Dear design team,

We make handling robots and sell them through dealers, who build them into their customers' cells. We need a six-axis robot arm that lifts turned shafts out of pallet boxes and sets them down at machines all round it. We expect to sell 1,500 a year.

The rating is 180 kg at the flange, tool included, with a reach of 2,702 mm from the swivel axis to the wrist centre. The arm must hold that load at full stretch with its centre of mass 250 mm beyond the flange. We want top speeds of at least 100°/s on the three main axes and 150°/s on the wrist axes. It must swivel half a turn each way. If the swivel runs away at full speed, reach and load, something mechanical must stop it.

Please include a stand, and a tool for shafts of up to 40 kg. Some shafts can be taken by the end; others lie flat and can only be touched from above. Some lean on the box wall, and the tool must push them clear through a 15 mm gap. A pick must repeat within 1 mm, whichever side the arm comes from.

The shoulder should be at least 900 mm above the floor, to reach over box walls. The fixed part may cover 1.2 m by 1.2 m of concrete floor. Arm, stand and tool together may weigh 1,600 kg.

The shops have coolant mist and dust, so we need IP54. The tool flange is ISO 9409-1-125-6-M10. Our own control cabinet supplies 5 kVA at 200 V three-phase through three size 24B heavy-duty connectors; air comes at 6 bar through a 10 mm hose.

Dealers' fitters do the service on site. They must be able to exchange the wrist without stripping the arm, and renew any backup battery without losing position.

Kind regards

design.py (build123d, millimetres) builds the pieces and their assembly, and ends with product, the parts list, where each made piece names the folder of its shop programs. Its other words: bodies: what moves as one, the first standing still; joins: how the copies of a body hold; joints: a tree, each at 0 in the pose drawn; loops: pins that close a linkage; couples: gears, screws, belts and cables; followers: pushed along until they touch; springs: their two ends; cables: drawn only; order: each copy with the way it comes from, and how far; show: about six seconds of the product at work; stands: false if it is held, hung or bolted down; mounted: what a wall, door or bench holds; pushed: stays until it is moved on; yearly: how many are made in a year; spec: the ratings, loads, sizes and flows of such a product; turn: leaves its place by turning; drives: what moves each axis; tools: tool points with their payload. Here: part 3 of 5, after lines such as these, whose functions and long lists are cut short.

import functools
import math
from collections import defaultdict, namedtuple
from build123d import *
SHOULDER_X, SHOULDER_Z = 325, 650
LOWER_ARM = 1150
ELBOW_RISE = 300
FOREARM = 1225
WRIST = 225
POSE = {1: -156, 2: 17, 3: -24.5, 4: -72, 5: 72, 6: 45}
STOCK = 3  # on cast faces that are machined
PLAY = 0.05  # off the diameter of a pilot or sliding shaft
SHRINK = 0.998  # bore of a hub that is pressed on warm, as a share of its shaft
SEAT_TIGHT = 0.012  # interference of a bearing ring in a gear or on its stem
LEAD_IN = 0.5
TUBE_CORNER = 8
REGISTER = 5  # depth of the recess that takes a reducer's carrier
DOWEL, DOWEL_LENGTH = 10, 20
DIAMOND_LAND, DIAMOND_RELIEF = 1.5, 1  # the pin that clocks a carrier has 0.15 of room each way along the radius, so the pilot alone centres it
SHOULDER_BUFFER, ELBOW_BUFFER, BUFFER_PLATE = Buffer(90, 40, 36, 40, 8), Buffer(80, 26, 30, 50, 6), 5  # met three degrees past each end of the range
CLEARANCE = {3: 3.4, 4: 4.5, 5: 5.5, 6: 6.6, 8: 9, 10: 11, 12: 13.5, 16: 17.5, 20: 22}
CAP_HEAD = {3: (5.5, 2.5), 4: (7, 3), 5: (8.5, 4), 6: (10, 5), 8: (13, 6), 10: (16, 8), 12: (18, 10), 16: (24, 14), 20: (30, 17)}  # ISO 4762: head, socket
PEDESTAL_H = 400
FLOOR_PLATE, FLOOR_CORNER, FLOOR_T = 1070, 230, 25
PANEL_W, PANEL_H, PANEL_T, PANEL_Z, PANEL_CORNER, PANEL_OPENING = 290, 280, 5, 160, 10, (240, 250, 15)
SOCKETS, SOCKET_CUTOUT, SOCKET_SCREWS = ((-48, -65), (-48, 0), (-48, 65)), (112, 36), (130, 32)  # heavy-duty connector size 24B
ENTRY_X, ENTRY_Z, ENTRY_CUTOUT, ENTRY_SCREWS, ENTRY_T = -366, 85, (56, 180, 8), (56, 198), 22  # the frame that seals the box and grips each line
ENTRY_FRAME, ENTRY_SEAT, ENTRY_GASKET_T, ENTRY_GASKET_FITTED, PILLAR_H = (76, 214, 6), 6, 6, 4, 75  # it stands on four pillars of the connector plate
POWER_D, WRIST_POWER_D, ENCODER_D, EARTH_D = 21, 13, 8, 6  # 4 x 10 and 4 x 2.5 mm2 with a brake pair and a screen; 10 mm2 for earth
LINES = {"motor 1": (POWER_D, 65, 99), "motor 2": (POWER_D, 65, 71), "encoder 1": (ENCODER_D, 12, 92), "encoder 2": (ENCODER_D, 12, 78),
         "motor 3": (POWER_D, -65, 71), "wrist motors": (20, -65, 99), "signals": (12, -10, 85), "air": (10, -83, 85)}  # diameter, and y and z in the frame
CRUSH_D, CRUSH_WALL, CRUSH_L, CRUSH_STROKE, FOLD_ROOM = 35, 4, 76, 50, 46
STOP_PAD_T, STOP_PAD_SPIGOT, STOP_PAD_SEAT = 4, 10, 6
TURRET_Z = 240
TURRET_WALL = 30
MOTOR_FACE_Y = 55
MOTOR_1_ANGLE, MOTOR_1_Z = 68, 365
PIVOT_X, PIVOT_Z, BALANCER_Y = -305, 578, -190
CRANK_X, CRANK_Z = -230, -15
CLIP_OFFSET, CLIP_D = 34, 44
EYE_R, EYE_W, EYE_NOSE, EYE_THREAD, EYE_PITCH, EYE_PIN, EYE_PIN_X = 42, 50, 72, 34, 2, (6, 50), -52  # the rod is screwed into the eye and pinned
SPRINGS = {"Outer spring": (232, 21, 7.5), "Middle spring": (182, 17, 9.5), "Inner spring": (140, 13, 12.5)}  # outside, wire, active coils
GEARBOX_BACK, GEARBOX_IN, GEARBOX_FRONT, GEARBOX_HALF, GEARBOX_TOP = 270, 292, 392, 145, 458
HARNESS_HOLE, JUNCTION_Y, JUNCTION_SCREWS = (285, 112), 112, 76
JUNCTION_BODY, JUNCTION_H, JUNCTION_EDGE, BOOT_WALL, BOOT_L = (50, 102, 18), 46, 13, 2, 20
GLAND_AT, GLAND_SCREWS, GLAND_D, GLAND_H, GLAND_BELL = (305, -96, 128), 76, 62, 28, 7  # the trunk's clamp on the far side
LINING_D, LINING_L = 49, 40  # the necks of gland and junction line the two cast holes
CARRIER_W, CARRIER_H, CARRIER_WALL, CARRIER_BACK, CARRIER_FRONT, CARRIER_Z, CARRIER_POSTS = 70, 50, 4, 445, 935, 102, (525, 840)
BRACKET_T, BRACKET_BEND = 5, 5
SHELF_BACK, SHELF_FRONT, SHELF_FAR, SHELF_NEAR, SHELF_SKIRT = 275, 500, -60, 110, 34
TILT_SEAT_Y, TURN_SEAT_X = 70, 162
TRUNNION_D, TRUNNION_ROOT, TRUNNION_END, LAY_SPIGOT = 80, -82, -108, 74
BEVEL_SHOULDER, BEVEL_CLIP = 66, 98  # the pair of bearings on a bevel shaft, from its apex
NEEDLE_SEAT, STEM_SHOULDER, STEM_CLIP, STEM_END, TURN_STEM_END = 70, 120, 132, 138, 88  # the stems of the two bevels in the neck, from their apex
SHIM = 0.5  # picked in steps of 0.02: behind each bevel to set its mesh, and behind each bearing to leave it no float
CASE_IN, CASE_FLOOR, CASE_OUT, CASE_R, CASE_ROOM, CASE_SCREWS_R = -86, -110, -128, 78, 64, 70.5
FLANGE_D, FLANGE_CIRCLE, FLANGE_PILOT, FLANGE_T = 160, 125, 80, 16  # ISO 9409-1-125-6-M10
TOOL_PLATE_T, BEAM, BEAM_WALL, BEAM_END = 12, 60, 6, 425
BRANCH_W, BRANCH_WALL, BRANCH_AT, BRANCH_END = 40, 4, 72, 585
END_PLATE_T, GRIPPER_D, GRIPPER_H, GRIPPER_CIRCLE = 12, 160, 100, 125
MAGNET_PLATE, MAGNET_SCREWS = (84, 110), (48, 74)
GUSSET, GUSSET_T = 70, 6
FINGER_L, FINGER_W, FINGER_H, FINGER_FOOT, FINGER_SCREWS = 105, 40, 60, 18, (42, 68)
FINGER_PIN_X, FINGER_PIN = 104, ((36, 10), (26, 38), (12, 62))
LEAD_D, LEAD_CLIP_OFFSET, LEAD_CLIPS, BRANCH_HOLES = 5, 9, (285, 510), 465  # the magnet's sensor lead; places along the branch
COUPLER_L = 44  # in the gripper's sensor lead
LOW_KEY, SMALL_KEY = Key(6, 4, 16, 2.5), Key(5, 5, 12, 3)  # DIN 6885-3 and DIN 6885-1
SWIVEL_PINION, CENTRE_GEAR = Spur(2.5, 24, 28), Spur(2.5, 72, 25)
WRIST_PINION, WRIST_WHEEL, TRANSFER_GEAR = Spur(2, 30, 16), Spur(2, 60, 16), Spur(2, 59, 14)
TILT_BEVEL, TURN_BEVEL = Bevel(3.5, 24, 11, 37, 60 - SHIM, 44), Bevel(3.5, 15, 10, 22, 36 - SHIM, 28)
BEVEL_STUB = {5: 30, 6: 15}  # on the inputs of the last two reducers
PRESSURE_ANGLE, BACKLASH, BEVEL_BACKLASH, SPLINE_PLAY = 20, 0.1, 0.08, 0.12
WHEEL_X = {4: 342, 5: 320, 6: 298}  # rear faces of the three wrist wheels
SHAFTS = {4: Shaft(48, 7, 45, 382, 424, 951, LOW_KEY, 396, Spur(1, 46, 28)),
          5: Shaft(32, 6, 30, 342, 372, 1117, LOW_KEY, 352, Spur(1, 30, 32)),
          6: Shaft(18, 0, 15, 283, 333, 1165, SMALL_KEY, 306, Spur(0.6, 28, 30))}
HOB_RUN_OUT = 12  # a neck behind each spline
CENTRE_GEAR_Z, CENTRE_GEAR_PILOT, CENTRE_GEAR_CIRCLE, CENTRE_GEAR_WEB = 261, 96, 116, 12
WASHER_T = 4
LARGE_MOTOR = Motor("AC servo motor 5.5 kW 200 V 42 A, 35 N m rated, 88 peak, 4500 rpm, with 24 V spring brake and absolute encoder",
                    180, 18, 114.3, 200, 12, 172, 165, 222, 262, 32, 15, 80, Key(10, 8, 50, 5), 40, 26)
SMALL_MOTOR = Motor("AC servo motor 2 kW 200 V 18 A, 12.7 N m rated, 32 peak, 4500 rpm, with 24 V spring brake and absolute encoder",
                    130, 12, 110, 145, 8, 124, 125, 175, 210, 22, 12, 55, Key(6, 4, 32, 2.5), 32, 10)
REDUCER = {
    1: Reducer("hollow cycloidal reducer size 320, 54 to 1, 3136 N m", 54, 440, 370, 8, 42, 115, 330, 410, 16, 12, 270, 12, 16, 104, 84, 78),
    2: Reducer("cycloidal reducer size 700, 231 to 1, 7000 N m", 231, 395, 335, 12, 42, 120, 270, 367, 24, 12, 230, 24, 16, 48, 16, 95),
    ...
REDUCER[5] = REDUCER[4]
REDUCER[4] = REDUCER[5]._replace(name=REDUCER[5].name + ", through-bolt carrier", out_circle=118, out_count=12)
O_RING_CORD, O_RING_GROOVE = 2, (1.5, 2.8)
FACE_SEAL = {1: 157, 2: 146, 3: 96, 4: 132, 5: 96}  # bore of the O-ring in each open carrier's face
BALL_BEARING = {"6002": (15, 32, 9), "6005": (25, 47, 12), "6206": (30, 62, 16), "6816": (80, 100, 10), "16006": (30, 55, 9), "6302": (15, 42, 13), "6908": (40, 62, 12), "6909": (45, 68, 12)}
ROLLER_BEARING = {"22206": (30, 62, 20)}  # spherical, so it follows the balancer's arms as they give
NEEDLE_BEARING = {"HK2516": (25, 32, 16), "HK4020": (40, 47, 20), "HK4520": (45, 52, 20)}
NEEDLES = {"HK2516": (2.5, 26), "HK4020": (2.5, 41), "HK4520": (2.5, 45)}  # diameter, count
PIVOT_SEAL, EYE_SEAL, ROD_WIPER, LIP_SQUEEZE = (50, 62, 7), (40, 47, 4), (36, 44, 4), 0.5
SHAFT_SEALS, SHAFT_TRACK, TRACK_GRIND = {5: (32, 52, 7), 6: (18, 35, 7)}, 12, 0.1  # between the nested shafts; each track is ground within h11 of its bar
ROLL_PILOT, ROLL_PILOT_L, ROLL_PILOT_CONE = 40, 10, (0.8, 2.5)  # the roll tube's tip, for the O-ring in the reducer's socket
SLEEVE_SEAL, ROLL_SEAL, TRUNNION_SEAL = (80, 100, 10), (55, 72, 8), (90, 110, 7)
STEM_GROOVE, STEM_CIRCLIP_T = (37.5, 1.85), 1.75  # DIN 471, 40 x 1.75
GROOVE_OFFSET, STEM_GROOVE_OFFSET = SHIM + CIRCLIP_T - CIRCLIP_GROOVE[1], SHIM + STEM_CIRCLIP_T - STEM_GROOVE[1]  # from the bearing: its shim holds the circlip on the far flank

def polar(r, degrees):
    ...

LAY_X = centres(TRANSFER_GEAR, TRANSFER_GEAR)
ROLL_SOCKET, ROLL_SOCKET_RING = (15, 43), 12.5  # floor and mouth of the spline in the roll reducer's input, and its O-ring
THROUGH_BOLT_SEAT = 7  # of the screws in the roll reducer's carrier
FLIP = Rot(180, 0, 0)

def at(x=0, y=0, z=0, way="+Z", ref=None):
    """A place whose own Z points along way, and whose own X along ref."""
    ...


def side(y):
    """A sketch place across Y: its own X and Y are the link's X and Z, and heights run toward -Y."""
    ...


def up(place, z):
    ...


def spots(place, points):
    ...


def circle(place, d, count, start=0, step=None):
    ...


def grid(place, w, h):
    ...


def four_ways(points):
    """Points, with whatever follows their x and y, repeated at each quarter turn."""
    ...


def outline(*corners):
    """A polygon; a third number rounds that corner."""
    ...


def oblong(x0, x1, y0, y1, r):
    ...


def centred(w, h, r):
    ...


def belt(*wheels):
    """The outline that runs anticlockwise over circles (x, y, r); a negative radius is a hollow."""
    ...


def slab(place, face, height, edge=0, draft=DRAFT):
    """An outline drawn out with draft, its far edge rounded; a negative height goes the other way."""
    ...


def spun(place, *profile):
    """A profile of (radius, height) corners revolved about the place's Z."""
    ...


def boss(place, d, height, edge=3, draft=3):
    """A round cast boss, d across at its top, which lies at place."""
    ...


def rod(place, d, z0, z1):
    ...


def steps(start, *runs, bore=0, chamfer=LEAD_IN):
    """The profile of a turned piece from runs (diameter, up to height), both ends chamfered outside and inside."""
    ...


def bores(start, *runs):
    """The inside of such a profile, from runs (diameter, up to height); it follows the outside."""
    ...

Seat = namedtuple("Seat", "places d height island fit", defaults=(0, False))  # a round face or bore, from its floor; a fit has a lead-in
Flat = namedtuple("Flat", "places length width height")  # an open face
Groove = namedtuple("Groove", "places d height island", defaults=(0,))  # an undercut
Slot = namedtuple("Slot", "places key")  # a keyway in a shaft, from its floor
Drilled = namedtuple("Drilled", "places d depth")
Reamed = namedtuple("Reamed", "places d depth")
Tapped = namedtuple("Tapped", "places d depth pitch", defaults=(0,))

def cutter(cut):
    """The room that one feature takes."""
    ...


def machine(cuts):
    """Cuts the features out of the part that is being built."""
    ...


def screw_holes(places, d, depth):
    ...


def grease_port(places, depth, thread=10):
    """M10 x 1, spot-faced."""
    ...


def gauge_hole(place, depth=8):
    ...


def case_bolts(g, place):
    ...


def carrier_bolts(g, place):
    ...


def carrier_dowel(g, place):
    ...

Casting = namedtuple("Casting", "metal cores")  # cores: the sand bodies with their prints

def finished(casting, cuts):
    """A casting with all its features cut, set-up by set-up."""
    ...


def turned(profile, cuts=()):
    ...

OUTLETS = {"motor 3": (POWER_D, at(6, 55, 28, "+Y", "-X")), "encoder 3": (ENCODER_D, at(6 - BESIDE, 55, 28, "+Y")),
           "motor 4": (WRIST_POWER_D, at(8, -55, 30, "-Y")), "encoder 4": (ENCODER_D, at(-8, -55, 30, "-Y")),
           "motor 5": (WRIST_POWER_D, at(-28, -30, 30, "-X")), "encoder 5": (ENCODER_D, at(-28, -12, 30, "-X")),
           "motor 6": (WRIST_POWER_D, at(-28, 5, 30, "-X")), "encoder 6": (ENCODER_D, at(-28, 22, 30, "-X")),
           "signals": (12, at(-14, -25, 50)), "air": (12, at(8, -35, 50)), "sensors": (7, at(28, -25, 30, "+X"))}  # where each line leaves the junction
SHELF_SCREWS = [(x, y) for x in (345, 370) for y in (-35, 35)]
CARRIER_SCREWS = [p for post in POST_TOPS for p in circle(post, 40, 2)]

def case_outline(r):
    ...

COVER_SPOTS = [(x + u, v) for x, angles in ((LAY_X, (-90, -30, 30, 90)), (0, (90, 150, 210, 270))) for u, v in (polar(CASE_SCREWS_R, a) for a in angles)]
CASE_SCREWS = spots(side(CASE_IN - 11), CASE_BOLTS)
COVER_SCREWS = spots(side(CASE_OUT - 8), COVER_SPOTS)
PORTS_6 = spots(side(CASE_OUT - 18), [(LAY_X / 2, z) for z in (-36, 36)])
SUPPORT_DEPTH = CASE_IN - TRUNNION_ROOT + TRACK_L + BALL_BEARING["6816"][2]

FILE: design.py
GEAR_CASE_CUTS = {
    "cover face": [Flat([at(LAY_X / 2, CASE_OUT, 0, "-Y")], 290, 170, STOCK + 1), Seat(CASE_SCREWS, 15, 15), screw_holes(CASE_SCREWS, 8, 11 + STOCK), Tapped(spots(side(CASE_OUT), COVER_SPOTS), 5, 14)],
    "bores": [Flat([at(LAY_X / 2, CASE_IN, 0, "+Y")], 290, 170, STOCK + 1), Seat([at(0, CASE_FLOOR - 1, 0, "+Y")], 94, CASE_IN - CASE_FLOOR + 1),
              Seat([at(0, CASE_IN - TRUNNION_SEAL[2], 0, "+Y")], *TRUNNION_SEAL[1:], fit=True),
              Seat([at(0, CASE_IN - SUPPORT_DEPTH, 0, "+Y")], BALL_BEARING["6816"][1], SUPPORT_DEPTH - TRUNNION_SEAL[2], fit=True),
              Seat([at(LAY_X, CASE_FLOOR - 1, 0, "+Y")], LAY_SPIGOT, CASE_IN - CASE_FLOOR + 1, fit=True)],
}
GEAR_COVER_CUTS = {
    "joint face": [Flat([at(LAY_X / 2, CASE_OUT, 0, "+Y")], 290, 170, STOCK + 1), Seat([at(x, CASE_OUT - 13, 0, "+Y") for x in (0, LAY_X)], 100, 13)],
    "outside": [Seat(COVER_SCREWS, 10, 14), screw_holes(COVER_SCREWS, 5, 8), *grease_port(PORTS_6, 19)],
}


@functools.cache
def gear_case_casting():
    with BuildPart() as case:
        add(slab(side(CASE_IN + STOCK), case_outline(CASE_R + 1), CASE_IN - CASE_OUT + 2 * STOCK))
        add(slab(side(CASE_OUT - STOCK), case_outline(CASE_ROOM + 0.5), CASE_OUT - STOCK - CASE_FLOOR, 2), mode=Mode.SUBTRACT)
        add([boss(at(x, CASE_IN + STOCK + 2, 0, "+Y"), d, 30, 1, 2) for x, d in ((0, 86), (LAY_X, 66))], mode=Mode.SUBTRACT)
    return Casting(case.part, [])


def make_gear_case():
    return finished(gear_case_casting(), GEAR_CASE_CUTS)


@functools.cache
def gear_cover_casting():
    return Casting(slab(side(CASE_OUT + STOCK), case_outline(CASE_R), 20 + STOCK, 9, 3), [])


def make_gear_cover():
    return finished(gear_cover_casting(), GEAR_COVER_CUTS)


FLANGE_SCREWS = carrier_bolts(REDUCER[6], at(z=FLANGE_T - 8.5))
FLANGE_BOLTS = circle(at(z=FLANGE_T), FLANGE_CIRCLE, 6, 30)
FLANGE_DOWEL = circle(at(z=FLANGE_T), FLANGE_CIRCLE, 1, 180)
FLANGE_GAUGE = gauge_hole(at(FLANGE_D / 2, 0, FLANGE_T / 2, "+X"))
FLANGE_PROFILE = [*steps(-REGISTER, (FLANGE_D, FLANGE_T), chamfer=1)[:4], (FLANGE_PILOT / 2 + LEAD_IN, FLANGE_T), (FLANGE_PILOT / 2, FLANGE_T - LEAD_IN), (FLANGE_PILOT / 2, 0),
                  (REDUCER[6].hub / 2, 0), (REDUCER[6].hub / 2, LEAD_IN - REGISTER), (REDUCER[6].hub / 2 + LEAD_IN, -REGISTER)]
FLANGE_CUTS = [Seat(FLANGE_SCREWS, 14, 9), screw_holes(FLANGE_SCREWS, 8, 8), Tapped(FLANGE_BOLTS, 10, FLANGE_T + REGISTER + 3),
               Reamed(FLANGE_DOWEL, DOWEL, DOWEL_LENGTH / 2), Reamed(carrier_dowel(REDUCER[6], at(z=FLANGE_T)), DOWEL, FLANGE_T + 1)]


def make_tool_flange():
    return turned(FLANGE_PROFILE, [*FLANGE_CUTS, FLANGE_GAUGE])


# ---------------------------------------------------------------- gears and shafts
def tooth_half_angle(module, teeth, r, backlash):
    """Half the angle that an involute tooth takes at radius r, in radians."""
    pitch, pressure = module * teeth / 2, math.radians(PRESSURE_ANGLE)
    roll = math.acos(min(1, pitch * math.cos(pressure) / r))
    return (math.pi * module / 2 - backlash) / (2 * pitch) + math.tan(pressure) - pressure - math.tan(roll) + roll


def tip_diameter(gear):
    return gear.module * (gear.teeth + 2)


def spur_gap(gear, backlash=BACKLASH):
    """The gap between two teeth, about +X."""
    m, pitch = gear.module, gear.module * gear.teeth / 2
    root, start = pitch - 1.25 * m, max(pitch - 1.25 * m, pitch * math.cos(math.radians(PRESSURE_ANGLE)))
    radii = [start + (pitch + 1.1 * m - start) * (k / 5) ** 1.5 for k in range(6)]
    foot, *flank = [polar(r, 180 / gear.teeth - math.degrees(tooth_half_angle(m, gear.teeth, r, backlash))) for r in [root, *radii]]
    with BuildSketch() as gap:
        with BuildLine():
            for way in (1, -1):
                Spline(*[(x, way * y) for x, y in flank])
                if start > root:
                    Line((foot[0], way * foot[1]), (flank[0][0], way * flank[0][1]))
            for x, y in (foot, flank[-1]):
                Line((x, y), (x, -y))
        make_face()
    return gap.face()


def keyway_top(bore, key):
    return round(bore / 2 - key.sunk + key.height + 0.3, 1)


def cut_keyway(bore, key):
    Box(keyway_top(bore, key), key.width, 400, align=(Align.MIN, Align.CENTER, Align.CENTER), mode=Mode.SUBTRACT)


def spline_bore(spline):
    return spline.module * (spline.teeth - 2)


def spline_outline(spline):
    """The corners of the broach for a splined hub."""
    radii = [spline.module * (spline.teeth / 2 + share) for share in (-1, -0.3, 0.4, 1.15)]
    half = [(r, math.degrees(tooth_half_angle(spline.module, spline.teeth, r, 0))) for r in radii]
    tooth = [(r, -a) for r, a in half] + half[::-1]
    return [polar(r, 360 * k / spline.teeth + a) for k in range(spline.teeth) for r, a in tooth]


def cut_spline(spline, z0, z1):
    add(slab(at(z=z0), outline(*spline_outline(spline)), z1 - z0, draft=0), mode=Mode.SUBTRACT)


Wheel = namedtuple("Wheel", "gear start profile bore key cuts", defaults=(None, ()))  # the teeth begin at height start


def pinion_length(axis):
    return max(WHEEL_X[axis] + WRIST_PINION.width - GEARBOX_BACK, SMALL_MOTOR.reach + 1)


def wrist_pinion(axis):
    start, end, m = WHEEL_X[axis] - GEARBOX_BACK, pinion_length(axis), SMALL_MOTOR
    runs = [(36, start), (tip_diameter(WRIST_PINION), start + WRIST_PINION.width)] + [(36, end)] * (end > start + WRIST_PINION.width)
    return Wheel(WRIST_PINION, start, steps(m.shoulder, *runs, bore=m.shaft), m.shaft, m.key)


def puller_threads(gear, z):
    return [Tapped(circle(at(z=z + gear.width), 84, 2, 90), 8, gear.width + 3)]


def wrist_wheel(axis, own, inner=None, hub=None):
    """It is shrunk on against its own bearing, and holds the bearing and the seal of the next shaft inside it."""
    shaft, x, teeth = SHAFTS[axis], WHEEL_X[axis], (tip_diameter(WRIST_WHEEL), WRIST_WHEEL.width)
    bore, end, nose = shaft.seat * SHRINK, shaft.shoulder - BALL_BEARING[own][2] - x, shaft.seat + 9
    if inner:
        floor, seat = SHAFTS[axis + 1].shoulder - x, BALL_BEARING[inner][1] - SEAT_TIGHT
        _, seal, width = SHAFT_SEALS[axis + 1]
        profile = [*steps(0, teeth, (hub, end - 6), (nose, end))[:-2], *bores(0, (seat, floor), (seal, floor + 1 + width), (bore, end))]
    else:
        profile = steps(GEARBOX_IN - x, (nose, 0), teeth, (nose, end), bore=bore)
    return Wheel(WRIST_WHEEL, 0, profile, bore, shaft.key, puller_threads(WRIST_WHEEL, 0))


SWIVEL_PINION_END = MOTOR_1_Z - CENTRE_GEAR_Z + 1
TRANSFER_START, TRANSFER_SEAT = 2 - CASE_FLOOR, 25
TRANSFER_END = TRANSFER_START + TRANSFER_GEAR.width
CENTRE_GEAR_SCREWS = circle(at(z=CENTRE_GEAR_WEB), CENTRE_GEAR_CIRCLE, 6)

WHEELS = {
    "Swivel pinion": Wheel(SWIVEL_PINION, SWIVEL_PINION_END - SWIVEL_PINION.width, steps(LARGE_MOTOR.shoulder, (50, SWIVEL_PINION_END - SWIVEL_PINION.width),
                           (tip_diameter(SWIVEL_PINION), SWIVEL_PINION_END), bore=LARGE_MOTOR.shaft), LARGE_MOTOR.shaft, LARGE_MOTOR.key),
    "Centre gear": Wheel(CENTRE_GEAR, 0, [*steps(0, (tip_diameter(CENTRE_GEAR), CENTRE_GEAR.width))[:4], (72, CENTRE_GEAR.width), (72, CENTRE_GEAR_WEB), (CENTRE_GEAR_PILOT / 2, CENTRE_GEAR_WEB),
                         (CENTRE_GEAR_PILOT / 2, LEAD_IN), (CENTRE_GEAR_PILOT / 2 + LEAD_IN, 0)], CENTRE_GEAR_PILOT, None, [screw_holes(CENTRE_GEAR_SCREWS, 8, CENTRE_GEAR_WEB)]),
    "Roll pinion": wrist_pinion(4),
    "Tilt pinion": wrist_pinion(5),
    "Turn pinion": wrist_pinion(6),
    "Roll wheel": wrist_wheel(4, "6909", "16006", 72),
    "Tilt wheel": wrist_wheel(5, "16006", "6302", 50),
    "Turn wheel": wrist_wheel(6, "6302"),
    "Transfer gear": Wheel(TRANSFER_GEAR, TRANSFER_START, steps(BEVEL_CLIP, (40, TRANSFER_START), (tip_diameter(TRANSFER_GEAR), TRANSFER_END), bore=TRANSFER_SEAT * SHRINK),
                           TRANSFER_SEAT * SHRINK, LOW_KEY, puller_threads(TRANSFER_GEAR, TRANSFER_START)),
}


def make_spur_gear(name):
    wheel = WHEELS[name]
    gap = slab(at(z=wheel.start), spur_gap(wheel.gear), wheel.gear.width, draft=0)
    with BuildPart() as gear:
        add(turned(wheel.profile, wheel.cuts))
        with PolarLocations(0, wheel.gear.teeth, 180 / wheel.gear.teeth):
            add(gap, mode=Mode.SUBTRACT)
        if wheel.key:
            cut_keyway(wheel.bore, wheel.key)
    return gear.part


def cone_distance(gear):
    return gear.module * gear.teeth / math.sqrt(2)


def on_cone(along, above):
    """Radius and height of a point that lies along a mitre gear's pitch cone, and above it."""
    return (along + above) / math.sqrt(2), (along - above) / math.sqrt(2)


def bevel_gap(gear, count=6):
    """Half a tooth gap at the heel, as (above the pitch cone, to the side): the flank's points, and centre and radius of the round root."""
    m, pitch, teeth = gear.module, cone_distance(gear), gear.teeth * math.sqrt(2)
    base = pitch * math.cos(math.radians(PRESSURE_ANGLE))
    start = max(base + 0.05, pitch - 0.8 * m)
    radii = [start + (pitch + 1.2 * m - start) * (k / (count - 1)) ** 1.3 for k in range(count)]
    angles = [math.pi / teeth - tooth_half_angle(m, teeth, r, BEVEL_BACKLASH) for r in radii]
    flank = [(r * math.cos(a) - pitch, r * math.sin(a)) for r, a in zip(radii, angles)]
    lean = angles[0] + math.acos(base / start)
    return flank, flank[0][0] + flank[0][1] * math.tan(lean), flank[0][1] / math.cos(lean)


def bevel_head(gear):
    """The profile of a mitre gear's blank from its toe over the tips to its back."""
    heel, m = cone_distance(gear), gear.module
    toe = on_cone(heel - gear.width, m * (1 - gear.width / heel))
    tip, back = on_cone(heel, m), round(on_cone(heel, -1.6 * m)[1])
    return [(round(toe[0] - 4), gear.front), (round(toe[0] - 4), toe[1]), toe, tip, (tip[0], tip[1] + 1), (tip[0] + tip[1] + 1 - back, back)]


def bevel_profile(gear, bore):
    head, r = bevel_head(gear), bore / 2
    return [*head[1:], (gear.hub / 2, head[-1][1]), (gear.hub / 2, gear.back - LEAD_IN), (gear.hub / 2 - LEAD_IN, gear.back), (r + LEAD_IN, gear.back), (r, gear.back - LEAD_IN), (r, gear.front), head[0]]


def cut_bevel_teeth(gear):
    flank, centre, radius = bevel_gap(gear)
    heel = cone_distance(gear)

    def section(size):
        def point(above, aside):
            r, z = on_cone(heel, above)
            return Vector(r, aside, z) * size
        left, right = ([point(above, way * aside) for above, aside in flank] for way in (1, -1))
        return Wire([Edge.make_spline(left), Edge.make_line(left[-1], right[-1]), Edge.make_spline(right[::-1]), Edge.make_three_point_arc(right[0], point(centre - radius, 0), left[0])])

    gap = Solid.make_loft([section(0.5), section(1.1)], ruled=True)
    add([Rot(0, 0, 360 * k / gear.teeth) * gap for k in range(gear.teeth)], mode=Mode.SUBTRACT)


BEVELS = {"Tilt bevel": (TILT_BEVEL, BEVEL_STUB[5] * SHRINK, LOW_KEY), "Turn bevel": (TURN_BEVEL, BEVEL_STUB[6] * SHRINK, SMALL_KEY)}


def make_bevel_gear(name):
    gear, bore, key = BEVELS[name]
    with BuildPart() as bevel:
        add(turned(bevel_profile(gear, bore)))
        cut_bevel_teeth(gear)
        cut_keyway(bore, key)
    return bevel.part


def key_place(shaft, z, key):
    return at(shaft / 2 - key.sunk, 0, z, "+X")


BEVEL_SHAFT_SEATS = (BALL_BEARING["6206"][0], TRANSFER_SEAT)
BEVEL_SHAFT_PROFILE = [*bevel_head(TURN_BEVEL)[1:], (18, bevel_head(TURN_BEVEL)[-1][1]),
                       *steps(0, (36, BEVEL_SHOULDER - SHIM), *zip(BEVEL_SHAFT_SEATS, (BEVEL_CLIP - 0.5, TRANSFER_END - 0.5)))[2:-1],
                       (0, TURN_BEVEL.front), bevel_head(TURN_BEVEL)[0]]
BEVEL_SHAFT_KEY = key_place(TRANSFER_SEAT, (BEVEL_CLIP + TRANSFER_END) / 2, LOW_KEY)
BEVEL_SHAFT_CUTS = [Slot([BEVEL_SHAFT_KEY], LOW_KEY), Tapped([at(z=TRANSFER_END - 0.5)], 8, 18)]


def make_bevel_shaft():
    with BuildPart() as shaft:
        add(turned(BEVEL_SHAFT_PROFILE, BEVEL_SHAFT_CUTS))
        cut_bevel_teeth(TURN_BEVEL)
    return shaft.part


def stem_profile(gear, outside, inside):
    """A mitre gear in one piece with its hollow stem."""
    head = bevel_head(gear)
    return [*head[1:], (outside[0][0] / 2, head[-1][1]), *steps(0, *outside)[2:-2], *bores(gear.front, *inside), head[0]]


# The two bevels in the wrist's neck run in bearings of their own, and the long shafts slide into their splines
BROACH_STOCK = 0.4
INNER_NEEDLE_END = NEEDLE_SEAT + NEEDLE_BEARING["HK2516"][2]
STEM_BEARING_END = TILT_BEVEL.front + BALL_BEARING["6005"][2]
STEM_SEATS = (BALL_BEARING["6005"][1] - SEAT_TIGHT, NEEDLE_BEARING["HK2516"][1] - SEAT_TIGHT, BALL_BEARING["6005"][0] + SEAT_TIGHT)
Stem = namedtuple("Stem", "gear profile spline cuts")
STEMS = {
    "Tilt bevel stem": Stem(TILT_BEVEL, stem_profile(TILT_BEVEL, [(58, 54), (NEEDLE_BEARING["HK4520"][0], STEM_SHOULDER - SHIM), (BALL_BEARING["6908"][0], STEM_END)],
                            [(STEM_SEATS[0], STEM_BEARING_END), (36, NEEDLE_SEAT), (STEM_SEATS[1], INNER_NEEDLE_END),
                             (spline_bore(SHAFTS[5].spline) - BROACH_STOCK, STEM_END)]), SHAFTS[5].spline, [Groove([at(z=STEM_CLIP + STEM_GROOVE_OFFSET)], 44, STEM_GROOVE[1], STEM_GROOVE[0])]),
    "Turn bevel stem": Stem(TURN_BEVEL, stem_profile(TURN_BEVEL, [(32, TILT_BEVEL.front - SHIM), (STEM_SEATS[2], STEM_BEARING_END), (NEEDLE_BEARING["HK2516"][0], TURN_STEM_END)],
                            [(19, TURN_STEM_END - 32), (spline_bore(SHAFTS[6].spline) - BROACH_STOCK, TURN_STEM_END)]), SHAFTS[6].spline, []),
}


def make_bevel_stem(name):
    gear, profile, spline, cuts = STEMS[name]
    with BuildPart() as stem:
        add(turned(profile, cuts))
        cut_bevel_teeth(gear)
        cut_spline(spline, 0, STEM_END)
    return stem.part


def spline_neck(spline):
    return spline.module * (spline.teeth - 2.6)


def shaft_track(axis):
    """The seal's track ahead of the bearing's shoulder, which enters the seal from its back."""
    r, z = (SHAFTS[axis].d - TRACK_GRIND) / 2, SHAFTS[axis].shoulder - SHAFTS[axis].back
    return [(r - 0.3, z), (r, z + 1), (r, z + SHAFT_TRACK)]


def shaft_profile(axis):
    s = SHAFTS[axis]
    length, r = s.front - s.back, s.d / 2 - s.wall if s.wall else 0
    start, neck = length - s.spline.width, spline_neck(s.spline)
    seat, plain, spline = (s.seat, s.shoulder - s.back), (s.d, start - HOB_RUN_OUT), [(neck, start), (s.d, length)]
    if axis in SHAFT_SEALS:
        outside = steps(0, seat, plain, *spline, chamfer=0.4)[:-2]
        outside[3:4] = [*shaft_track(axis), (s.d / 2, seat[1] + SHAFT_TRACK)]
    else:
        (cone, run), tip = ROLL_PILOT_CONE, length + ROLL_PILOT_L
        outside = [*steps(0, seat, plain, *spline, (ROLL_PILOT, tip), chamfer=0.4)[:-4], (ROLL_PILOT / 2, tip - run), (ROLL_PILOT / 2 - cone, tip)]
    return [*outside, (r, outside[-1][1]), (r, 0)]


def shaft_keyway(axis):
    s = SHAFTS[axis]
    return Slot([key_place(s.seat, s.key_at - s.back, s.key)], s.key)


def make_long_shaft(axis):
    s = SHAFTS[axis]
    gap = slab(at(z=s.front - s.back), spur_gap(s.spline, SPLINE_PLAY), -s.spline.width, draft=0)
    with BuildPart() as shaft:
        add(turned(shaft_profile(axis), [shaft_keyway(axis)]))
        with PolarLocations(0, s.spline.teeth, 180 / s.spline.teeth):
            add(gap, mode=Mode.SUBTRACT)
    return shaft.part


END_WASHERS = {name: [*steps(0, (d, WASHER_T))[:4], (CLEARANCE[8] / 2, WASHER_T), (CLEARANCE[8] / 2, 0)] for name, d in (("End washer", 32), ("Swivel end washer", 46))}


def make_end_washer(name):
    return turned(END_WASHERS[name])


# ---------------------------------------------------------------- dress pack and tool
SENSOR_BOX = at(CARRIER_BACK + 45, CARRIER_W / 2, CARRIER_Z + CARRIER_H / 2, "+Y")
CONDUIT_CLAMP = at(CARRIER_FRONT - 45, 0, CARRIER_Z + CARRIER_H)
BOX_SCREWS = 70
CARRIER_CUTS = [Drilled(up(CARRIER_SCREWS, CARRIER_H), 12, CARRIER_WALL + 1), screw_holes([p * FLIP for p in CARRIER_SCREWS], 6, CARRIER_WALL),
                Tapped(circle(SENSOR_BOX, BOX_SCREWS, 2) + circle(CONDUIT_CLAMP, 44, 2, 90), 4, CARRIER_WALL + 2)]
SHELF_TOP = at(z=BRACKET_T)
VALVES, SIGNAL_BOX = SHELF_TOP * Pos(440, 20) * Rot(0, 0, 90), SHELF_TOP * Pos(302, 25) * Rot(0, 0, 90)
VALVE_SCREWS = 116
SHELF_CUTS = [Tapped(circle(VALVES, VALVE_SCREWS, 2) + circle(SIGNAL_BOX, BOX_SCREWS, 2), 4, BRACKET_T + 2)]


def box_tube(w, h, wall, length):
    with BuildPart() as tube:
        with BuildSketch():
            RectangleRounded(w, h, TUBE_CORNER)
            RectangleRounded(w - 2 * wall, h - 2 * wall, TUBE_CORNER - wall, mode=Mode.SUBTRACT)
        extrude(amount=length)
    return tube.part


def make_conduit_carrier():
    with BuildPart() as carrier:
        add(at(CARRIER_BACK, 0, CARRIER_Z + CARRIER_H / 2, "+X", "+Y") * box_tube(CARRIER_W, CARRIER_H, CARRIER_WALL, CARRIER_FRONT - CARRIER_BACK))
        machine(CARRIER_CUTS)
    return carrier.part


def make_valve_shelf():
    t, r, y = BRACKET_T, BRACKET_BEND, SHELF_NEAR
    with BuildPart() as shelf:
        extrude(at(SHELF_BACK, way="+X", ref="+Y") * outline((SHELF_FAR, 0), (y - t, 0, r), (y - t, t - SHELF_SKIRT), (y, t - SHELF_SKIRT), (y, t, r + t), (SHELF_FAR, t)), SHELF_FRONT - SHELF_BACK)
        machine([screw_holes(spots(SHELF_TOP, SHELF_SCREWS), 6, t), *SHELF_CUTS])
    return shelf.part


# The tool's Z runs out of the flange, and its branch along X.
TOOL_PLATE_PROFILE = steps(-6, (FLANGE_PILOT - 2 * PLAY, 0), (FLANGE_D, TOOL_PLATE_T), chamfer=1)  # the pilot leaves room for the round dowel to enter as well
TOOL_SCREWS = up(FLANGE_BOLTS, TOOL_PLATE_T - FLANGE_T)
TOOL_PLATE_CUTS = [screw_holes(TOOL_SCREWS, 10, TOOL_PLATE_T), Reamed(up(FLANGE_DOWEL, TOOL_PLATE_T - FLANGE_T), DOWEL, TOOL_PLATE_T + 1)]
MANIFOLD_SEAT, MANIFOLD_SCREWS = at(-BEAM / 2, 0, BRANCH_AT - TOOL_PLATE_T + 30, "-X"), 76
BEAM_CUTS = [Tapped(circle(MANIFOLD_SEAT, MANIFOLD_SCREWS, 2), 4, BEAM_WALL + 2)]
FINGER_SPOTS = [(x, 0) for x in FINGER_SCREWS]
FINGER_START = 28
FINGER_CUTS = [Flat([at(FINGER_START + 14, 0, FINGER_FOOT, ref="+Y")], FINGER_W + 10, 80, FINGER_H - FINGER_FOOT), screw_holes(spots(at(z=FINGER_FOOT), FINGER_SPOTS), 8, FINGER_FOOT),
               screw_holes([at(FINGER_PIN_X, 0, FINGER_H)], 8, FINGER_H)]
FINGER_PIN_PROFILE, FINGER_PIN_CUTS = steps(0, *FINGER_PIN, chamfer=1), [Tapped([at(way="-Z")], 8, 18)]
LEAD_CLIP_SPOTS = [at(6, BRANCH_W / 2, z, "+Y") for z in LEAD_CLIPS]
BRANCH_CUTS = [Tapped(LEAD_CLIP_SPOTS, 4, BRANCH_WALL + 2), Drilled(circle(at(0, BRANCH_W / 2, BRANCH_HOLES, "+Y"), 24, 2), 8, BRANCH_WALL + 1)]


def make_tool_plate():
    return turned(TOOL_PLATE_PROFILE, TOOL_PLATE_CUTS)


def make_tool_beam():
    with BuildPart() as beam:
        add(box_tube(BEAM, BEAM, BEAM_WALL, BEAM_END - TOOL_PLATE_T))
        machine(BEAM_CUTS)
    return beam.part


def make_tool_branch():
    with BuildPart() as branch:
        add(box_tube(BEAM, BRANCH_W, BRANCH_WALL, BRANCH_END - BEAM / 2))
        machine(BRANCH_CUTS)
    return branch.part


def make_tool_gusset():
    with BuildPart() as gusset:
        extrude(outline((10, 0), (GUSSET, 0), (GUSSET, 8), (8, GUSSET), (0, GUSSET), (0, 10)), GUSSET_T)
    return gusset.part


def make_gripper_plate():
    with BuildPart() as plate:
        with BuildSketch():
            Circle(GRIPPER_D / 2)
            with PolarLocations(GRIPPER_CIRCLE / 2, 4):
                Circle(CLEARANCE[10] / 2, mode=Mode.SUBTRACT)
            Circle(10, mode=Mode.SUBTRACT)  # vents the beam for welding
        extrude(amount=END_PLATE_T)
    return plate.part


def make_magnet_plate():
    with BuildPart() as plate:
        with BuildSketch():
            RectangleRounded(*MAGNET_PLATE, 6)
            with GridLocations(*MAGNET_SCREWS, 2, 2):
                Circle(CLEARANCE[10] / 2, mode=Mode.SUBTRACT)
            Circle(10, mode=Mode.SUBTRACT)
        extrude(amount=END_PLATE_T)
    return plate.part


def make_gripper_finger():
    with BuildPart() as finger:
        with Locations((FINGER_START, 0)):
            Box(FINGER_L, FINGER_W, FINGER_H, align=(Align.MIN, Align.CENTER, Align.MIN))
        machine(FINGER_CUTS)
    return finger.part


def make_finger_pin():
    return turned(FINGER_PIN_PROFILE, FINGER_PIN_CUTS)


# ---------------------------------------------------------------- bought parts
def hexagon(flats, z0, z1):
    return slab(at(z=z0), outline(*[polar(flats / math.sqrt(3), 60 * k) for k in range(6)]), z1 - z0, draft=0)


def ring(d, bore, z0, z1):
    return spun(at(), (bore / 2, z0), (d / 2, z0), (d / 2, z1), (bore / 2, z1))


def make_cap_screw(d, length):
    head, socket = CAP_HEAD[d]
    with BuildPart() as screw:
        add(spun(at(), (0, -length), (d / 2, -length), (d / 2, 0), (head / 2, 0), (head / 2, 0.9 * d), (head / 2 - 0.1 * d, d), (0, d)))
        add(hexagon(socket, 0.45 * d, d), mode=Mode.SUBTRACT)
    return screw.part


def make_hex_bolt(d, length, flats, head):
    with BuildPart() as bolt:
        add([rod(at(), d, -length, 0), hexagon(flats, 0, head)])
    return bolt.part


def make_anchor():
    with BuildPart() as anchor:  # what stands above the floor
        add([rod(at(), 20, -FLOOR_T, 34), rod(at(), 37, 0, 3), hexagon(30, 3, 21)])
    return anchor.part


def make_key(key):
    reach = (key.length - key.width) / 2
    return slab(at(), belt((-reach, 0, key.width / 2), (reach, 0, key.width / 2)), key.height, draft=0)


def make_diamond_pin(d=DOWEL, length=DOWEL_LENGTH, head=DOWEL_LENGTH / 2, play=PLAY, tight=SEAT_TIGHT):
    r = (d - play) / 2
    half = [(DIAMOND_LAND / 2, -r), (d / 2 - DIAMOND_RELIEF, 0), (DIAMOND_LAND / 2, r)]
    with BuildPart() as pin:  # the shank is pressed in with the head's two lands square to the line from the pilot or the round dowel
        add(turned(steps(0, (2 * r, head), (d + tight, length))))
        with BuildSketch():
            Circle(d)
            add(outline(*half, *[(-x, -y) for x, y in half]), mode=Mode.SUBTRACT)
        extrude(amount=head, mode=Mode.SUBTRACT)
    return pin.part


def make_grease_plug():
    with BuildPart() as plug:
        add([rod(at(), 10, -8, 0), rod(at(), 14, 0, 3)])
        add(hexagon(5, -2, 3), mode=Mode.SUBTRACT)
    return plug.part


def make_grease_nipple(d, flats):
    with BuildPart() as nipple:
        Cylinder(d / 2, 5.5, align=(Align.CENTER, Align.CENTER, Align.MAX))
        chamfer(nipple.edges().group_by(Axis.Z)[0], 0.6)
        with BuildSketch():
            RegularPolygon(flats / 2, 6, major_radius=False, rotation=30)
        extrude(amount=3)
        add(spun(at(z=3), (0, 0), (3, 0), (2.45, 1.4), (2.45, 2.8), (3.25, 3.8), (3.25, 4.9), (1.6, 7.5), (0, 7.5)))
        add([rod(at(), 2, 10, 11), rod(at(), 2.5, -5.5, 3)], mode=Mode.SUBTRACT)
        with Locations((0, 0, 9.6)):
            Sphere(0.9)  # the ball that closes it
    return nipple.part


def make_eye_pin():
    d, length = EYE_PIN
    with BuildPart() as pin:
        with Locations((0, 0, -length / 2)):
            Cylinder(d / 2, length)
            chamfer(pin.edges().filter_by(GeomType.CIRCLE), 1.3, 0.6)
            Cylinder(d / 2 - 1.2, length, mode=Mode.SUBTRACT)
        with Locations((0, -d / 2, -length / 2)):
            Box(0.72, d, length, mode=Mode.SUBTRACT)
    return pin.part


def make_drain_cap():
    return spun(at(), (0, -8), (5, -8), (5, 0), (15, 0), (15, 10, 4), (0, 10))


HOSE_MOUTH = at(20, 0, 13, "+X")


def make_drain_elbow():
    with BuildPart() as elbow:
        add([rod(at(), 10, -7, 0), hexagon(13, 0, 5), rod(at(), 13, 5, 20), rod(HOSE_MOUTH, 12, -20, 0)])
        add([rod(at(), 6, -7, 15), rod(HOSE_MOUTH, 8, -19, 0)], mode=Mode.SUBTRACT)
    return elbow.part


def make_stop_pad():
    r, spigot, hole, head = CRUSH_D / 2, CRUSH_D / 2 - CRUSH_WALL - 0.2, CLEARANCE[6] / 2, CAP_HEAD[6][0] / 2 + 0.5
    return turned([(hole, -STOP_PAD_SPIGOT), (spigot, -STOP_PAD_SPIGOT, 1), (spigot, 0), (r, 0), (r, STOP_PAD_T, 2), (head, STOP_PAD_T), (head, -STOP_PAD_SEAT), (hole, -STOP_PAD_SEAT)])


def make_buffer(b):
    with BuildPart() as buffer:
        extrude(oblong(-b.length / 2, b.length / 2, -b.width / 2, b.width / 2, 4), BUFFER_PLATE)
        add(slab(at(), oblong(1 - b.length / 2, b.length / 2 - 1, 0.5 - b.width / 2, b.width / 2 - 0.5, 5), b.height, 3, 0))
        seats = circle(at(z=BUFFER_PLATE), b.screws, 2)
        machine([Seat(seats, CAP_HEAD[b.screw][0] + 1, b.height), screw_holes(seats, b.screw, BUFFER_PLATE)])
    return buffer.part


def make_earth_lug():
    with BuildPart() as lug:
        extrude(oblong(-16, 6, -6, 6, 5), 1)
        add(rod(at(z=3.5, way="-X"), 7, 10, 22))
        Hole(CLEARANCE[6] / 2)
    return lug.part


TOOTHED_T = 0.7


def make_toothed_washer():
    with BuildPart() as washer:
        add(ring(11, 6.4, 0, TOOTHED_T))
        with PolarLocations(5.5, 12):
            Box(2.4, 0.8, 2, mode=Mode.SUBTRACT)
    return washer.part


ENTRY_SEATS = grid(at(z=ENTRY_SEAT, way="-Z"), *ENTRY_SCREWS)


def make_entry_frame():
    with BuildPart() as frame:
        with BuildSketch():
            RectangleRounded(*ENTRY_FRAME)
            for d, y, z in LINES.values():
                with Locations((z - ENTRY_Z, y)):
                    Circle(d / 2, mode=Mode.SUBTRACT)
        extrude(amount=ENTRY_T)
        machine([Seat(ENTRY_SEATS, 10, ENTRY_SEAT), screw_holes(ENTRY_SEATS, 5, ENTRY_T)])
    return frame.part


MARK_W, MARK_H, MARK_T = 26, 24, 2


def make_zero_mark():
    with BuildPart() as mark:
        with BuildSketch():
            add(outline((-MARK_W / 2, -MARK_H / 2, 2), (MARK_W / 2, -MARK_H / 2, 2), (MARK_W / 2, MARK_H / 2, 2), (3, MARK_H / 2), (0, MARK_H / 2 - 4), (-3, MARK_H / 2), (-MARK_W / 2, MARK_H / 2, 2)))
            Circle(CLEARANCE[5] / 2, mode=Mode.SUBTRACT)
        extrude(amount=MARK_T)
    return mark.part


def make_bearing_ring(size, outer):
    bore, od, width = (BALL_BEARING | ROLLER_BEARING)[size]
    land, rim, race = (bore + share * (od - bore) for share in (0.32, 0.66, 0.8))
    with BuildPart() as bearing_ring:
        if outer:
            add(ring(od, rim, 0, width))
            add(ring(race + PLAY, land, width / 4 - PLAY, 3 * width / 4 + PLAY), mode=Mode.SUBTRACT)
        else:
            add([ring(land, bore, 0, width), ring(race, land, width / 4, 3 * width / 4)])
    return bearing_ring.part


def make_needle_cup(size):
    bore, od, width = NEEDLE_BEARING[size]
    lip, r = bore / 2 + 0.2 * NEEDLES[size][0], od / 2
    return turned([(lip, 0), (r, 0, 0.8), (r, width, 0.8), (lip, width), (lip, width - 1), (r - 1, width - 1), (r - 1, 1), (lip, 1)])


def make_needles(size):
    (bore, _, width), (d, count) = NEEDLE_BEARING[size], NEEDLES[size]
    with BuildPart() as needles:
        add(ring(bore + 1.5 * d, bore + 0.6 * d, 1.1, width - 1.1))
        with Locations(*circle(at(z=width / 2), bore + d, count)):
            Cylinder(d / 2 - 0.01, width - 0.4 * d - 2.6)
    return needles.part


def make_shaft_seal(bore, od, width):
    r, outer = bore / 2, od / 2
    return spun(at(), (r + 2, 0), (outer, 0), (outer, width), (outer - 2, width), (outer - 2, 2), (r + 3.5, 2), (r + 3, width - 0.5), (r + 1.5, width - 0.5), (r, 0.75 * width), (r, 0.65 * width))


def make_nested_seal(axis):
    bore, od, width = SHAFT_SEALS[axis]
    return make_shaft_seal(bore - TRACK_GRIND, od, width)


def make_lip_ring(bore, od, width):
    r = bore / 2 - LIP_SQUEEZE
    return spun(at(), (r + 1.5, 0), (od / 2, 0), (od / 2, width), (od / 2 - 1.2, width), (od / 2 - 1.5, 1.5), (r + 0.6, width - 0.2), (r, width - 0.4), (r, width - 1))


def make_circlip(od, bore, thickness):
    with BuildPart() as clip:
        add(ring(od, bore, 0, thickness))
        with Locations((bore / 2 + 2, 0)):
            Box(12, 10, 6, mode=Mode.SUBTRACT)
    return clip.part


def o_ring_bore(pilot):
    return round(pilot - 2 * O_RING_GROOVE[0])


def make_o_ring(bore):
    with BuildPart() as seal:
        Torus((bore + O_RING_CORD) / 2, O_RING_CORD / 2)
    return seal.part


def cut_o_ring_groove(pilot, z):
    add(ring(pilot + 1, o_ring_bore(pilot), z - O_RING_GROOVE[1] / 2, z + O_RING_GROOVE[1] / 2), mode=Mode.SUBTRACT)


def make_spring(name):
    outside, wire, _ = SPRINGS[name]
    return ring(outside, outside - 2 * wire, 0, SPRING_FITTED[name])


# A motor's flange lies on z = 0, its shaft points to +Z and its power plug to +X.
def octagon(flats, side_length, r):
    return outline(*four_ways([(flats / 2, -side_length / 2, r), (flats / 2, side_length / 2, r)]))


def make_motor_stator(m):
    half, fin = m.square / 2, m.body / 20
    with BuildPart() as stator:
        extrude(oblong(-half, half, -half, half, m.square / 9), -m.plate)
        extrude(octagon(m.body, 0.42 * m.body, 4), -m.stator)
        add(rod(at(), m.pilot - PLAY, 0, 6))
        cut_o_ring_groove(m.pilot, 3)
        with BuildSketch(Plane.XY.offset(-m.plate - 8)):
            with PolarLocations(m.body / 2, 4):
                with GridLocations(0, fin, 1, 7):
                    Rectangle(7, fin / 2)
        extrude(amount=-m.stator, mode=Mode.SUBTRACT)
        add([rod(at(), 0.58 * m.body + 1, -m.stator + 14, -m.plate - 10), rod(at(), m.shaft + 8 + PLAY, -m.stator, 6)], mode=Mode.SUBTRACT)
        machine([screw_holes(circle(at(), m.circle, 4, 45), m.screw, m.plate)])
    return stator.part


def make_motor_rotor(m):
    with BuildPart() as rotor:
        add(turned(steps(-m.brake - 12, (10, -m.brake + 6), (m.shaft + 8, -m.stator + 14.1), (0.58 * m.body, -m.plate - 10.1), (m.shaft + 8, m.shoulder), (m.shaft - 0.02, m.reach))))
        add(key_place(m.shaft, m.reach - 4 - m.key.length / 2, m.key) * make_key(m.key))
        machine([Drilled([at(z=m.reach)], 8, 24)])
    return rotor.part


def make_motor_brake(m):
    with BuildPart() as brake:
        add(slab(at(z=-m.stator), octagon(m.body - 8, 0.42 * m.body, 14), m.stator - m.brake, 6, 0))
        add([rod(place, 11, 0, 4) for place in circle(at(z=-m.brake, way="-Z"), 0.76 * m.body, 4, 45)])
        add([rod(at(), m.shaft + 9, -m.brake + 5, 0), rod(at(), 11, -m.brake, 0)], mode=Mode.SUBTRACT)
    return brake.part


def encoder_socket(m):
    return at(0.36 * m.body, 0, -(m.brake + m.encoder) / 2, "+X")


def make_motor_encoder(m):
    r = 0.25 * m.body
    with BuildPart() as encoder:
        add(slab(at(z=-m.brake), belt((0, 0, r), (r - 4, -r + 16, 10), (r - 4, r - 16, 10)), m.brake - m.encoder + 6, 4, 3))
        add(slab(at(z=-m.encoder + 8), oblong(-0.3 * r, 0.8 * r, -0.5 * r, 0.5 * r, 4), -8, 2))
        add(rod(encoder_socket(m), 18, -24, 0))
        add(rod(at(), 11, -m.brake - 13, 0), mode=Mode.SUBTRACT)
    return encoder.part


def plug_foot(m):
    return at(m.body / 2, 0, 25 - m.stator, "+X")


def plug_mouth(m):
    return at(1.6 * m.plug, 0, m.plug, "+X")


def make_motor_plug(m):
    d = m.plug
    with BuildPart() as plug:  # a keyed elbow plug on its square socket
        extrude(oblong(-0.55 * d, 0.55 * d, -0.55 * d, 0.55 * d, 4), 4)
        add(spun(at(), (0, 0), (0.42 * d, 0), (0.42 * d, 8), (d / 2, 8), (d / 2, 0.5 * d), (0.45 * d, 0.5 * d), (0.45 * d, 1.48 * d, 0.3 * d), (0, 1.48 * d)))
        add(spun(plug_mouth(m), (0, 0), (0.3 * d, 0), (0.3 * d, -8), (0.42 * d, -10), (0.42 * d, -24), (0.36 * d, -24), (0.36 * d, -1.6 * d), (0, -1.6 * d)))
    return plug.part


# A reducer's case sits on z = 0 with its pilot below; the carrier's output face is on top.
def carrier_back(g):
    return g.height - 2 * g.out_screw - 6


def gear_stage(g, r):
    """Cycloid discs, crankshafts and the three planets as one body."""
    sun, back = (g.sun + PLAY) / 2, carrier_back(g)
    planet = (g.hub / 2 - sun) / 2 - 2
    with BuildPart() as stage:
        add(spun(at(), (r, 3), (r, back), (sun, back), (sun, 20), (sun + 3, 20), (sun + 3, 12), (sun, 12), (sun, 3)))
        for place in circle(at(), 2 * (sun + planet + 0.3), 3):
            add([rod(place, 2 * planet, 1 - g.spigot, 1), rod(place, planet, 0, 4)])
    return stage.part


def make_reducer_case(g):
    inner, pilot, back = g.hub / 2, (g.pilot - PLAY) / 2, carrier_back(g)
    with BuildPart() as case:
        add(spun(at(), (inner, -g.spigot), (pilot - LEAD_IN, -g.spigot), (pilot, LEAD_IN - g.spigot), (pilot, 0), (g.od / 2, 0), (g.od / 2, g.flange - 1), (g.od / 2 - 1, g.flange), (pilot, g.flange),
                 (pilot, g.height - 10), (pilot - 2, g.height - 8), (inner, g.height - 8), (inner, back + 8), (inner + 4, back + 8), (inner + 4, back), (inner, back)))
        if g is not REDUCER[4]:
            add(gear_stage(g, inner))
        cut_o_ring_groove(g.pilot, -g.spigot / 2)
        machine([screw_holes(case_bolts(g, at(z=g.flange)), g.case_screw, g.flange - 1)])
    return case.part


def make_reducer_carrier(axis):
    g, (depth, width) = REDUCER[axis], O_RING_GROOVE
    r, bore, back = (g.hub - PLAY) / 2, g.bore / 2, carrier_back(g)
    with BuildPart() as carrier:
        add(spun(at(), (bore, back + PLAY), (r + 4, back + PLAY), (r + 4, back + 8 - PLAY), (r, back + 8 - PLAY), (r, g.height - LEAD_IN), (r - LEAD_IN, g.height), (bore, g.height)))
        machine([Drilled(carrier_bolts(g, at(z=g.height)), g.out_screw, 2 * g.out_screw), Drilled(carrier_dowel(g, at(z=g.height)), DOWEL, DOWEL_LENGTH / 2)])
        if axis == 4:  # its screws go right through, from the forearm's side
            seats = carrier_bolts(g, at(z=THROUGH_BOLT_SEAT, way="-Z"))
            add([gear_stage(g, r), ring(2 * r, g.sun + 2, back - 1, back + 1)])
            machine([Seat(seats, 17, THROUGH_BOLT_SEAT - 2), screw_holes(seats, g.out_screw, g.height)])
        if axis == 6:  # the grease exhaust
            Hole(5)
        if axis in FACE_SEAL:
            add(ring(FACE_SEAL[axis] + O_RING_CORD + width, FACE_SEAL[axis] + O_RING_CORD - width, g.height - depth, g.height), mode=Mode.SUBTRACT)
    return carrier.part


STUB_BEVEL, STUB_APEX = {5: "Tilt bevel", 6: "Turn bevel"}, {5: -TILT_SEAT_Y, 6: LAY_X - TURN_SEAT_X}


def stub_key(axis):
    gear, _, key = BEVELS[STUB_BEVEL[axis]]
    return key_place(BEVEL_STUB[axis], (gear.front + gear.back + SHIM) / 2, key)

def make_reducer_input(axis):
    g = REDUCER[axis]
    with BuildPart() as sun:
        add([rod(at(), g.sun, -g.spigot - 2, carrier_back(g)), rod(at(), g.sun + 6, 12 + PLAY, 20 - PLAY)])
        if axis == 1:  # a flange for the centre gear
            face = TURRET_Z - CENTRE_GEAR_Z
            add([rod(at(), CENTRE_GEAR_CIRCLE + 18, face, -g.spigot - 1), rod(at(), CENTRE_GEAR_PILOT - PLAY, face - 8, face)])
            machine([Drilled(circle(at(z=face, way="-Z"), CENTRE_GEAR_CIRCLE, 6), 8, 10)])
        if axis in (2, 3):  # a sleeve on the motor's shaft
            m, face = LARGE_MOTOR, -MOTOR_FACE_Y - TURRET_WALL
            add(rod(at(), g.sun, face + m.shoulder, 0))
            add([rod(at(), m.shaft, face, face + m.reach + 2), cutter(Flat([], 2 * keyway_top(m.shaft, m.key) - 20, m.key.width, m.reach)).moved(Pos(10, 0, face))], mode=Mode.SUBTRACT)
        if axis == 4:  # a splined socket for the roll tube
            floor, mouth = ROLL_SOCKET
            add(turned(steps(-mouth, (ROLL_SEAL[0], -g.spigot - 1), chamfer=1.5)))
            cut_spline(SHAFTS[4].spline, -mouth, -floor)
            depth, width = O_RING_GROOVE
            add([rod(at(z=-floor), ROLL_PILOT + 4 * PLAY, 0, ROLL_PILOT_L), rod(at(z=-ROLL_SOCKET_RING), ROLL_PILOT + 2 * depth, -width / 2, width / 2)], mode=Mode.SUBTRACT)
        if axis in (5, 6):  # a keyed stub for a bevel gear
            gear, _, key = BEVELS[STUB_BEVEL[axis]]
            add(turned(steps(STUB_APEX[axis] + gear.front, (BEVEL_STUB[axis], 0))))
            machine([Slot([at(z=STUB_APEX[axis]) * stub_key(axis)], key)])
        if axis in (1, 4):
            Hole(g.bore / 2)
    return sun.part


def make_base_socket():
    with BuildPart() as socket:
        extrude(oblong(-71, 71, -22, 22, 4), 5)
        extrude(oblong(-60, 60, -21, 21, 5), 29)
        extrude(oblong(-54, 54, -17, 17, 3), -16)
        add(slab(at(z=29), oblong(-55, 55, -17, 17, 3), -14, draft=0), mode=Mode.SUBTRACT)
        for x in (-42, 42):  # locking levers
            add(slab(at(x, 0, 12), oblong(-8, 8, -27, 27, 3), 2.5, draft=0))
            add([slab(at(x, y, 12), oblong(-8, 8, -2, 2, 1), 36, draft=0) for y in (-25, 25)])
        machine([screw_holes(grid(at(z=5), *SOCKET_SCREWS), 4, 4)])
    return socket.part


def make_air_fitting():
    with BuildPart() as fitting:
        add([rod(at(), 16, -14, 0), hexagon(20, 0, 7), rod(at(), 17, 7, 22)])
        Hole(5)
    return fitting.part


def make_standoff(d, flats, height, depth):
    with BuildPart() as standoff:
        add([hexagon(flats, 0, height), rod(at(), d, -PANEL_T, 0)])
        machine([Drilled([at(z=height)], d, depth)])
    return standoff.part


EAR_T = 3.5


def make_eared_box(length, width, height, screws, screw):
    """A bought box with a lid and a fixing ear at each end."""
    with BuildPart() as box:
        extrude(oblong(-screws / 2 - 7, screws / 2 + 7, -10, 10, 4), EAR_T)
        extrude(oblong(-length / 2, length / 2, -width / 2, width / 2, 5), height - 8)
        add(slab(at(z=height - 8), oblong(-length / 2 - 1, length / 2 + 1, -width / 2 - 1, width / 2 + 1, 6), 8, 3))
        machine([screw_holes(circle(at(z=EAR_T), screws, 2), screw, EAR_T)])
    return box.part


def make_valve_terminal():
    with BuildPart() as valves:
        add(make_eared_box(100, 84, 36, VALVE_SCREWS, 4))
        for x in (-36, -12, 12, 36):
            add(slab(at(x, 0, 34), oblong(-10, 10, -38, 38, 3), 52, 2, 0))
            add([rod(at(x, y, 0), 14, 84, 108) for y in (-22, 0)] + [slab(at(x, 24, 84), oblong(-8, 8, -10, 10, 2), 34, draft=0)])
    return valves.part


CONDUIT_D, CONDUIT_H, BAND_D, BAND_W, BAND_RIB = 28, 48, 33, 24, 1.5


def make_conduit_clamp():
    r = CONDUIT_D / 2
    with BuildPart() as clamp:
        extrude(oblong(-30, 30, -30, 30, 5), 3)
        add(slab(at(z=3), oblong(-22, 22, -14, 14, 4), CONDUIT_H - r - 6))
        add(spun(at(0, 0, CONDUIT_H, "+X"), (r, -30), (25, -30), (25, -14), (29, -14), (29, 14), (25, 14), (22, 40), (r + 2, 40), (r, 20)))
        machine([screw_holes(circle(at(z=3), 44, 2, 90), 4, 2), Drilled(circle(at(z=90), 44, 2, 90), 9, 87)])
    return clamp.part


def make_p_clip(d, offset, screw):
    middle = at(offset, 0, d / 2 + 3, "+Y")
    with BuildPart() as clip:
        extrude(oblong(-8, offset, -7.5, 7.5, 2), 2)
        add(rod(middle, d + 5.4, -7.5, 7.5))
        add(rod(middle, d, -8, 8), mode=Mode.SUBTRACT)
        machine([screw_holes([at(z=2)], screw, 2)])
    return clip.part


def make_cable_tie(d):
    """Round a power lead of this diameter and its encoder lead."""
    def round_leads(more):
        return belt((0, 0, d / 2 + more), ((d + ENCODER_D) / 2, 0, ENCODER_D / 2 + more))

    with BuildPart() as tie:
        extrude(round_leads(1.5), 2.5, both=True)
        extrude(oblong(-d / 2 - 7, -d / 2, -4, 4, 1), 4, both=True)
        extrude(round_leads(0), 4, both=True, mode=Mode.SUBTRACT)
    return tie.part


def make_conduit_band():
    """Its rib lies in a groove of the conduit."""
    outside = steps(-BAND_W / 2, (BAND_D, BAND_W / 2), chamfer=1)[:-2]
    return turned([*outside, *bores(-BAND_W / 2, (CONDUIT_D, -BAND_RIB / 2), (CONDUIT_D - 2 * BAND_RIB, BAND_RIB / 2), (CONDUIT_D, BAND_W / 2))])


def hole_lining(screws):
    """A neck that lines a cast hole, on a flange for two screws."""
    with BuildPart() as lining:
        extrude(belt((screws / 2, 0, 8), (0, 0, GLAND_D / 2 + 1), (-screws / 2, 0, 8), (0, 0, GLAND_D / 2 + 1)), EAR_T)
        add(spun(at(), (0, -LINING_L), (LINING_D / 2, -LINING_L, 1), (LINING_D / 2, 0), (0, 0)))
        machine([screw_holes(circle(at(z=EAR_T), screws, 2), 6, EAR_T)])
    return lining.part


def make_harness_gland():
    r, bore = GLAND_D / 2, CLIP_D / 2
    with BuildPart() as gland:
        add([hole_lining(GLAND_SCREWS), rod(at(), GLAND_D, 0, GLAND_H)])
        add(spun(at(), (0, -LINING_L), (bore + 1, -LINING_L), (bore, 4 - LINING_L, 8), (bore, GLAND_H, GLAND_BELL), (r, GLAND_H), (r, GLAND_H + 1), (0, GLAND_H + 1)), mode=Mode.SUBTRACT)
    return gland.part


def make_harness_junction():
    with BuildPart() as junction:
        add([hole_lining(JUNCTION_SCREWS), slab(at(), centred(*JUNCTION_BODY), JUNCTION_H, JUNCTION_EDGE)])
        add([boss(place, d + 2 * BOOT_WALL, BOOT_L, 1) for d, place in OUTLETS.values()])
    return junction.part


def make_sensor_coupler():
    return turned(steps(-COUPLER_L / 2, (9, -16), (14, -5), (15, 5), (14, 16), (9, COUPLER_L / 2)))


JAW_H = 10
JAW_SPOTS = [Rot(0, 0, a) * Pos(0, 0, GRIPPER_H + JAW_H) for a in (60, 180, 300)]


def make_gripper():
    r = GRIPPER_D / 2
    with BuildPart() as gripper:
        add(spun(at(), (0, 0), (r + 4, 0), (r + 4, 22), (r - 6, 24), (r - 6, 34), (r, 36), (r, GRIPPER_H - 3), (r - 3, GRIPPER_H), (0, GRIPPER_H)))
        for jaw in JAW_SPOTS:
            add(slab(jaw, oblong(FINGER_START, r + 8, -18, 18, 2), -40, draft=0))
            machine([Drilled(spots(jaw, FINGER_SPOTS), 8, 16)])
        machine([Drilled(circle(at(way="-Z"), GRIPPER_CIRCLE, 4), 10, 20)])
        add([slab(at(0, r - 8, z, "+Y"), centred(22, 20, 3), 10, draft=0) for z in (50, 84)], mode=Mode.SUBTRACT)  # pockets for the jaw sensors
    return gripper.part


def make_magnet():
    w, h = MAGNET_PLATE
    with BuildPart() as magnet:
        add(slab(at(), oblong(-w / 2, w / 2, -h / 2, h / 2, 5), 125, draft=0))
        machine([Drilled(grid(at(way="-Z"), *MAGNET_SCREWS), 10, 20)])
    return magnet.part


def make_pole_shoe():
    w, h = MAGNET_PLATE
    with BuildPart() as shoe:
        extrude(Plane.XZ * outline((-w / 2, 125), (w / 2, 125), (w / 2, 180), (w / 2 - 10, 180), (0, 158), (10 - w / 2, 180), (-w / 2, 180)), h / 2 - 4, both=True)
    return shoe.part


# ---------------------------------------------------------------- the links in their pose
FLOOR = Location()
BASE = Pos(0, 0, PEDESTAL_H)
TURRET = BASE * Rot(0, 0, POSE[1])
ARM = TURRET * Pos(SHOULDER_X, 0, SHOULDER_Z) * Rot(0, POSE[2], 0)
ELBOW = ARM * Pos(0, 0, LOWER_ARM) * Rot(0, -POSE[3], 0)
FORE = ELBOW * Pos(0, 0, ELBOW_RISE)
NECK = FORE * Pos(FOREARM, 0, 0) * Rot(POSE[4], 0, 0)
TILT = NECK * Rot(0, -POSE[5], 0)
FLANGE = TILT * at(WRIST - FLANGE_T, way="+X") * Rot(0, 0, POSE[6])
TOOL = up(FLANGE, FLANGE_T)

PULL = (Pos(SHOULDER_X - PIVOT_X, 0, SHOULDER_Z - PIVOT_Z) * Rot(0, POSE[2], 0) * Pos(CRANK_X, 0, CRANK_Z)).position  # from the trunnions to the clevis pin
DRUM = TURRET * Pos(PIVOT_X, BALANCER_Y, PIVOT_Z) * Rot(0, -math.degrees(math.atan2(PULL.Z, PULL.X)), 0)
EYE = DRUM * Pos(PULL.length, 0, 0)
